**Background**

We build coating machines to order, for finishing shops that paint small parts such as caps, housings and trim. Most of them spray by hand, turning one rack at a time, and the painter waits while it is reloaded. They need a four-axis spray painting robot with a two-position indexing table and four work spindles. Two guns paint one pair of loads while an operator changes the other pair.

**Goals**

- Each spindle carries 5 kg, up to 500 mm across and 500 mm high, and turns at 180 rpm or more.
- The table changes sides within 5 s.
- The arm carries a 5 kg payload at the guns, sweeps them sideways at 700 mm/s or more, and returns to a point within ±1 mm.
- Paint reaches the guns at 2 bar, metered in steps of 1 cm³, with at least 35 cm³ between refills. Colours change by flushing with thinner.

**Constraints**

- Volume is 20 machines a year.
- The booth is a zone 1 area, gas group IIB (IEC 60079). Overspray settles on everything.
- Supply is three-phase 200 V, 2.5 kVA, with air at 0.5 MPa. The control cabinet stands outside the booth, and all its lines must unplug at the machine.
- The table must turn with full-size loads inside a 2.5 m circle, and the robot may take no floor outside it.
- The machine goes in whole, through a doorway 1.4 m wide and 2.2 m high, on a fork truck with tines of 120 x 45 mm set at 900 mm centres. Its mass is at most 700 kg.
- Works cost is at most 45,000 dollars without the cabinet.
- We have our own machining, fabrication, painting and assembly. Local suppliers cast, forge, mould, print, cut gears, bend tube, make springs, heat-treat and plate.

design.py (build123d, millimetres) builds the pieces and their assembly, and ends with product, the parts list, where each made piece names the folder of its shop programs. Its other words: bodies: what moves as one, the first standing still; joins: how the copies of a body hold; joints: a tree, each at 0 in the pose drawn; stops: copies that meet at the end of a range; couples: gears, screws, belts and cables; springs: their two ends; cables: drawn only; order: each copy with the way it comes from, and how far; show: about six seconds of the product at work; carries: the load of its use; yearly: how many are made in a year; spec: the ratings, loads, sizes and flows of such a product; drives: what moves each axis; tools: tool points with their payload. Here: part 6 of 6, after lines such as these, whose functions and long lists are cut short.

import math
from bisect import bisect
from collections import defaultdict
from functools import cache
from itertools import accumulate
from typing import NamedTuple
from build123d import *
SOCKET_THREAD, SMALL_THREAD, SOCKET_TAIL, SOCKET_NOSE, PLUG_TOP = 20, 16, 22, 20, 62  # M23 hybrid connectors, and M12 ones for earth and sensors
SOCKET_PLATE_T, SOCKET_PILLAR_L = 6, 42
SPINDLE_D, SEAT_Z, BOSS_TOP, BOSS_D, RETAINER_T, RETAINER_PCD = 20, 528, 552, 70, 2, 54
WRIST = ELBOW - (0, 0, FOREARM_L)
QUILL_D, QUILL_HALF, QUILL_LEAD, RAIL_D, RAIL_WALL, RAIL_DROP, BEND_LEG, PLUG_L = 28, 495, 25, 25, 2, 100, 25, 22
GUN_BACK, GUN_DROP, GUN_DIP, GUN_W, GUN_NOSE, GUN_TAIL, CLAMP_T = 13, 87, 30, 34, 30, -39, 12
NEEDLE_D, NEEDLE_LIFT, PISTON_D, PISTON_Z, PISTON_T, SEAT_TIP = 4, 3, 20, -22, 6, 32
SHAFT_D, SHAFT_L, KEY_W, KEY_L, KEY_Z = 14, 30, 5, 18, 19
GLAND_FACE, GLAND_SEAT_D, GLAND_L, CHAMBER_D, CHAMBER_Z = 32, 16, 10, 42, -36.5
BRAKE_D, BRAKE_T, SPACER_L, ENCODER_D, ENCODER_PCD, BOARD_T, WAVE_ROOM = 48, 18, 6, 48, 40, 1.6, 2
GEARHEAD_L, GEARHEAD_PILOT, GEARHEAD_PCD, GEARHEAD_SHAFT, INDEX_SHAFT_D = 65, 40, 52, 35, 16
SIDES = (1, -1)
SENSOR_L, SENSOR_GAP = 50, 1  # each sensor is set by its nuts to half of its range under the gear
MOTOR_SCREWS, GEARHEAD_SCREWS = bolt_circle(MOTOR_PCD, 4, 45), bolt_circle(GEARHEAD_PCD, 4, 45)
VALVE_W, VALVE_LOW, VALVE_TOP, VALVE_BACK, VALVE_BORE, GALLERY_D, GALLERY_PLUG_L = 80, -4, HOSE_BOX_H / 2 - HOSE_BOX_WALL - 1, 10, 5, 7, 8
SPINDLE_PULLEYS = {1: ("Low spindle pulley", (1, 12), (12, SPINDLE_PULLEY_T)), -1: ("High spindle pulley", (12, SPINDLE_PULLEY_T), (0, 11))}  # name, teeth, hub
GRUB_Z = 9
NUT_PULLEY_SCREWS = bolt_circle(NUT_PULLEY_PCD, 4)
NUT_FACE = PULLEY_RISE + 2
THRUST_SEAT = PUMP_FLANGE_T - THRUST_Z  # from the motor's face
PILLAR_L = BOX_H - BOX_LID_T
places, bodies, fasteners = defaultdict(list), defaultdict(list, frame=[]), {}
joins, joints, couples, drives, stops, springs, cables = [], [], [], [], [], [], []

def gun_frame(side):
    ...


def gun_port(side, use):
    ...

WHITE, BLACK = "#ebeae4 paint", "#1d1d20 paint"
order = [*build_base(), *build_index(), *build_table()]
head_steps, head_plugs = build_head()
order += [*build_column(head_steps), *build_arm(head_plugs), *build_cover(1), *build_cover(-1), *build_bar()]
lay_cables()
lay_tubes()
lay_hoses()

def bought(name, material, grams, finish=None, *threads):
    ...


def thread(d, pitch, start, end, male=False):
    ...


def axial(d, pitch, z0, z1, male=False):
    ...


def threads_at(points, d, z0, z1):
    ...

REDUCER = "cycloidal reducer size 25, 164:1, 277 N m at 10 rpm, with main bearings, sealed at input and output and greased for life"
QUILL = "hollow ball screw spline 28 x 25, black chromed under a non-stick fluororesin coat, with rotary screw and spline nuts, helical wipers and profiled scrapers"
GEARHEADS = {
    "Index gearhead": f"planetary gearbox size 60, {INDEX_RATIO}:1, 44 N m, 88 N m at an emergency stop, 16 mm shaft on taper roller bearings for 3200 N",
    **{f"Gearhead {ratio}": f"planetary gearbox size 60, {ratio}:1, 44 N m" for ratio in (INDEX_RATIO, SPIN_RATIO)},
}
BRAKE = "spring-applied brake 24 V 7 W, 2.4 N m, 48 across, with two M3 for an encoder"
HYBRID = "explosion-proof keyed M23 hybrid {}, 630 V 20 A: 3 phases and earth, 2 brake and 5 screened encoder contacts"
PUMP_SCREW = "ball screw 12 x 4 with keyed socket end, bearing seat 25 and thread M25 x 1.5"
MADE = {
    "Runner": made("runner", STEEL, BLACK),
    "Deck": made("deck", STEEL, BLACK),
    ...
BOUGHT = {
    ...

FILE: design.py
    "Brake disc": bought(BRAKE, "steel", 25),
    "Motor key": bought("parallel key DIN 6885 5 x 5 x 18", "steel", 3),
    "Spindle key": bought("parallel key DIN 6885 6 x 6 x 18", "steel", 5),
    "Diamond pin 8x24": bought("shouldered diamond locating pin, hardened and ground, shank 8 p6 x 10, collar 11 x 2, head 7.96 x 12 with lands of 2", "steel", 8),
    "Wave washer": {**bought("wave spring washer 22.2 x 27.6 x 0.3 for a bearing 6001, 45 N at 2 high", "spring steel", 0.5), "flexible": True},
    "Motor bushing": bought("flameproof swivel elbow bushing M12 x 1.5 with sealing ring, resin-potted on a 7 mm hybrid lead, 250 V", "brass", 38, None, axial(12, 1.5, 0, -GLAND_L, True)),
    "Motor plug": bought(HYBRID.format("plug"), "brass", 110, None, axial(23, 1, 8, SOCKET_NOSE)),
    **{f"Spacer {length}": bought(f"spacer sleeve 3.2 x 6 x {length}", "brass", length / 6) for length in (SPACER_L, SPACER_L + BRAKE_T)},
    **{f"{unit} {part}": bought(name, "steel", grams, None, *threads) for unit, name in GEARHEADS.items() for part, grams, threads in (
        ("housing", 700, threads_at(MOTOR_SCREWS, 5, -GEARHEAD_L, 12 - GEARHEAD_L) + threads_at(GEARHEAD_SCREWS, 5, 0, -11)), ("output", 290, [axial(5, 0.8, GEARHEAD_SHAFT, GEARHEAD_SHAFT - 12.5)]),
        ("input", 110, []))},
    **{f"Reducer {part}": bought(REDUCER, "steel", grams) for part, grams in (("case", 1400), ("carrier", 2300), ("input", 180))},
    "Reducer plug": bought("sealing cap 14 x 2.5", "rubber NBR", 0.6, "black rubber"),
    "Drive pulley": bought("timing pulley HTD 5M, 32 teeth, one flange, bore 14, keyed", "aluminium", 88, None, thread(4, 0.7, (0, 22, GRUB_Z), (0, SHAFT_D / 2, GRUB_Z))),
    **{piece: bought(f"timing pulley HTD 5M, 32 teeth, one flange, hub {'above' if side > 0 else 'below'}, bore 20, keyed", "aluminium", 76, None,
                     thread(4, 0.7, (0, 20, sum(hub) / 2), (0, SPINDLE_D / 2, sum(hub) / 2))) for side, (piece, _, hub) in SPINDLE_PULLEYS.items()},
    "Counter pulley": bought("timing idler pulley HTD 5M, 32 teeth, three flanged tracks, for two bearings 6002", "aluminium", 150),
    "Counter sleeve": bought("spacer sleeve 15.1 x 20 x 20", "steel", 21),
    "Nut pulley": bought("timing pulley HTD 5M, 48 teeth, flange mounting", "aluminium", 175),
    **{piece: bought(f"antistatic steel-cord timing belt HTD {size}", "rubber", grams, "black rubber") for piece, size, grams in (
        ("Main belt", "1150-5M-15", 62), ("Spindle belt", "965-5M-9", 31), ("Spline belt", "770-5M-15", 42), ("Screw belt", "575-5M-15", 31))},
    "Quill": bought(QUILL, "steel", 3200, "blackened steel"),  # its ends are turned and drilled to order
    **{f"{kind} nut": bought(QUILL, "steel", 560, None, *threads_at(NUT_PULLEY_SCREWS, 4, NUT_FACE, NUT_FACE - 11)) for kind in ("Spline", "Screw")},
    "Nut bearing ring": bought(QUILL, "steel", 560),
    "Wiper": bought("felt wiper ring 27 x 40 x 7", "felt", 2),
    "Scraper": bought(QUILL, "PTFE", 6, "white plastic"),
    "Bumper": bought("urethane bumper ring 29 x 38 x 6", "rubber", 3, "light grey plastic"),
    "Cap grommet": bought("push-in rubber bush for a 10 mm hole and a 6 mm peg", "rubber NBR", 0.5, "black rubber"),
    "Spindle seal": bought("lip seal 20 x 30 x 5 with conductive earthing lip", "rubber FKM", 3, "black rubber"),
    "Spindle locknut": bought("locknut KM4, M20 x 1", "steel", 19, None, axial(SPINDLE_D, 1, 0, 6)),
    "Pump locknut": bought("locknut KM5, M25 x 1.5", "steel", 25, None, axial(25, 1.5, 0, 7)),
    "Washer M5": {"bought": "ISO7089 M5"},
    "Washer 18": bought("washer DIN 9021 M6", "steel", 2.8),
    "Thick washer": bought("washer DIN 6340 6.4 x 17 x 3", "steel", 4.6),
    "Box pillar": bought("hexagon pillar 10 x 175, M5 and M3", "aluminium", 42, None, axial(5, 0.8, 0, -10, True), axial(3, 0.5, PILLAR_L, PILLAR_L - 12)),
    "Hub pillar": bought("hexagon pillar 10 x 42, M5 male and female", "aluminium", 9, None, axial(5, 0.8, 0, -10, True), axial(5, 0.8, SOCKET_PILLAR_L, SOCKET_PILLAR_L - 12)),
    "Head pillar": bought("hexagon pillar 10 x 42, M5 female", "aluminium", 9, None, axial(5, 0.8, 0, 12), axial(5, 0.8, SOCKET_PILLAR_L, SOCKET_PILLAR_L - 12)),
    "Supply socket": bought(HYBRID.format("wall socket"), "brass", 60, None, axial(SOCKET_THREAD, 1.5, 0, -10, True)),
    "Motor socket": bought(HYBRID.format("socket"), "brass", 60, None, axial(SOCKET_THREAD, 1.5, 0, -10, True), axial(23, 1, SOCKET_NOSE, 6, True)),
    "Earth socket": bought("single-pole earth socket M16 x 1.5, 6 mm2", "brass", 35, None, axial(SMALL_THREAD, 1.5, 0, -10, True)),
    "Sensor socket": bought("keyed M12 socket for intrinsically safe circuits, 4 poles, blue", "brass", 30, "#3f7fd0 plastic", axial(SMALL_THREAD, 1.5, 0, -10, True)),
    "Battery": bought("encapsulated explosion-proof lithium battery pack 3.6 V 2.6 Ah, with fuse and lead", "PP", 70, "black plastic"),
    "Tube coupling": bought("keyed multi-tube coupling, 9 self-closing ports, one of 8 mm bore, PTFE seals", "aluminium", 400),
    "Table stop": bought("urethane buffer ring 17 x 63 x 14, 90 Shore A", "rubber", 48, "black rubber"),
    "Earth lug": bought("earth ring terminal M6, 6 mm2", "copper", 3),
    "Toothed washer": bought("toothed washer DIN 6798 M6", "steel", 0.4),
    "Bond lug": bought("angled earth ring terminal M4, 4 mm2", "copper", 2),
    "Bond washer": bought("toothed washer DIN 6798 M4", "steel", 0.2),
    "Post grommet": bought("split cable entry plug for a 30 mm hole and three leads", "rubber", 12, "black rubber"),
    "Cable carrier": bought("flat cable carrier 9 x 24 x 1980, three pockets on a spring-steel band", "rubber", 260, "black rubber"),
    "Tray spacer": bought("spacer sleeve 4.3 x 8 x 12", "brass", 3.6),
    "Table sensor": bought("inductive NAMUR sensor M12 x 1, 8.2 V, flush, range 2 mm", "stainless steel", 30, None, axial(12, 1, 0, SENSOR_L, True)),
    "Sensor nut": {"bought": "ISO4035 M12x1"},
    "Weld nut": bought("hexagon weld nut DIN 929 M12", "steel", 14, BLACK, axial(12, 1.75, 0, 10)),
    "Pump screw": bought(PUMP_SCREW, "steel", 170, None, axial(25, 1.5, 6, THRUST_SEAT - 12, True)),
    "Pump nut": bought(PUMP_SCREW, "steel", 62),
    "Plunger seal": bought("spring-energised PTFE lip seal 30 x 37 x 5", "PTFE", 3, "white plastic"),
    "Outlet valve": bought("swivel angle check valve M10 x 1 for paint, opening at 1 bar, PTFE seat, 6 mm tube nut", "stainless steel", 55, None, axial(10, 1, 0, -6, True)),
    "Wash elbow": bought("swivel elbow M5 for 4 mm tube, PTFE seals", "stainless steel", 7, None, axial(5, 0.8, 0, -4, True)),
    "Inlet valve": bought("double check valve M16 x 1.5 for paint and thinner, PTFE seats, 10 and 6 mm tube nuts", "stainless steel", 160, None, axial(16, 1.5, 0, -10, True)),
    "Dump valve": bought("air-piloted 2-way paint valve M10 x 1, normally shut, PTFE seat, swivel nuts for 6 and 4 mm tube", "stainless steel", 85, None, axial(10, 1, 0, -8, True)),
    "Gallery plug": bought("hexagon socket pipe plug DIN 906 M8 x 1", "stainless steel", 2, None, axial(8, 1, 0, -GALLERY_PLUG_L, True)),
    "Tube fitting": bought("push-in fitting M8 x 1 for 6 mm tube, with PTFE seals and inside hexagon", "stainless steel", 11, None, axial(8, 1, 0, -6, True)),
    "Hose fitting": bought("push-in fitting M8 x 1 for 8 mm tube, with PTFE seals and inside hexagon", "stainless steel", 11, None, axial(8, 1, 0, -6, True)),
    "Needle packing": {"bought": "ORING 4x1.5", "material": "rubber FFKM"},
    "Piston ring": {"bought": "ORING 17x1.5", "material": "rubber FKM"},
}

product = {
    "name": "Spray painting robot",
    "yearly": 20,
    "pieces": {**MADE, **BOUGHT, **fasteners},
    "bodies": bodies,
    "joins": joins,
    "joints": joints,
    "stops": stops,
    "couples": couples,
    "springs": springs,
    "drives": drives,
    "tools": [{"on": "Rail-1", "at": WRIST + (0, 0, -RAIL_DROP - GUN_DROP), "payload_kg": 5}],
    "carries": [{"on": [f"Spindle rod-{k}"], "newtons": 50} for k in (1, 2, 3, 4)],
    "cables": cables,
    "order": order,
    "show": [
        {"move": {"shoulder": -35, "elbow": -35}, "seconds": 0.8},
        {"move": {"index": 180}, "seconds": 2},
        {"move": {"shoulder": -5, "elbow": -12, "tilt": 45, "far gun needle": -NEEDLE_LIFT, "near gun needle": -NEEDLE_LIFT, "loading wing spin": 360}, "seconds": 1},
        {"move": {"shoulder": 8, "elbow": 5, "tilt": -35, "slide": 160, "pump": -15, "loading wing spin": 1080}, "seconds": 1.2, "steady": True},
        {"move": {"shoulder": -12, "elbow": -22, "tilt": 70, "slide": -160, "pump": -30, "loading wing spin": 1800}, "seconds": 1.2, "steady": True},
        {"move": {"shoulder": 0, "elbow": 0, "tilt": 0, "slide": 0, "far gun needle": 0, "near gun needle": 0, "spray wing spin": 360}, "seconds": 1},
    ],
    "spec": {"grams": 620000, "size": [1780, 1165, None], "volts": 200, "watts": 2500,
             "flows": [{"of": "paint", "bar": 2, "in": gun_port(side, "paint").offset(-9).origin, "out": gun_frame(side).offset(SEAT_TIP + 3).origin,
                        "open": {f"{name} gun needle": -NEEDLE_LIFT}, "shut": {f"{name} gun needle": 0}, "bore": 1} for side, name in zip(SIDES, ("far", "near"))]},
}
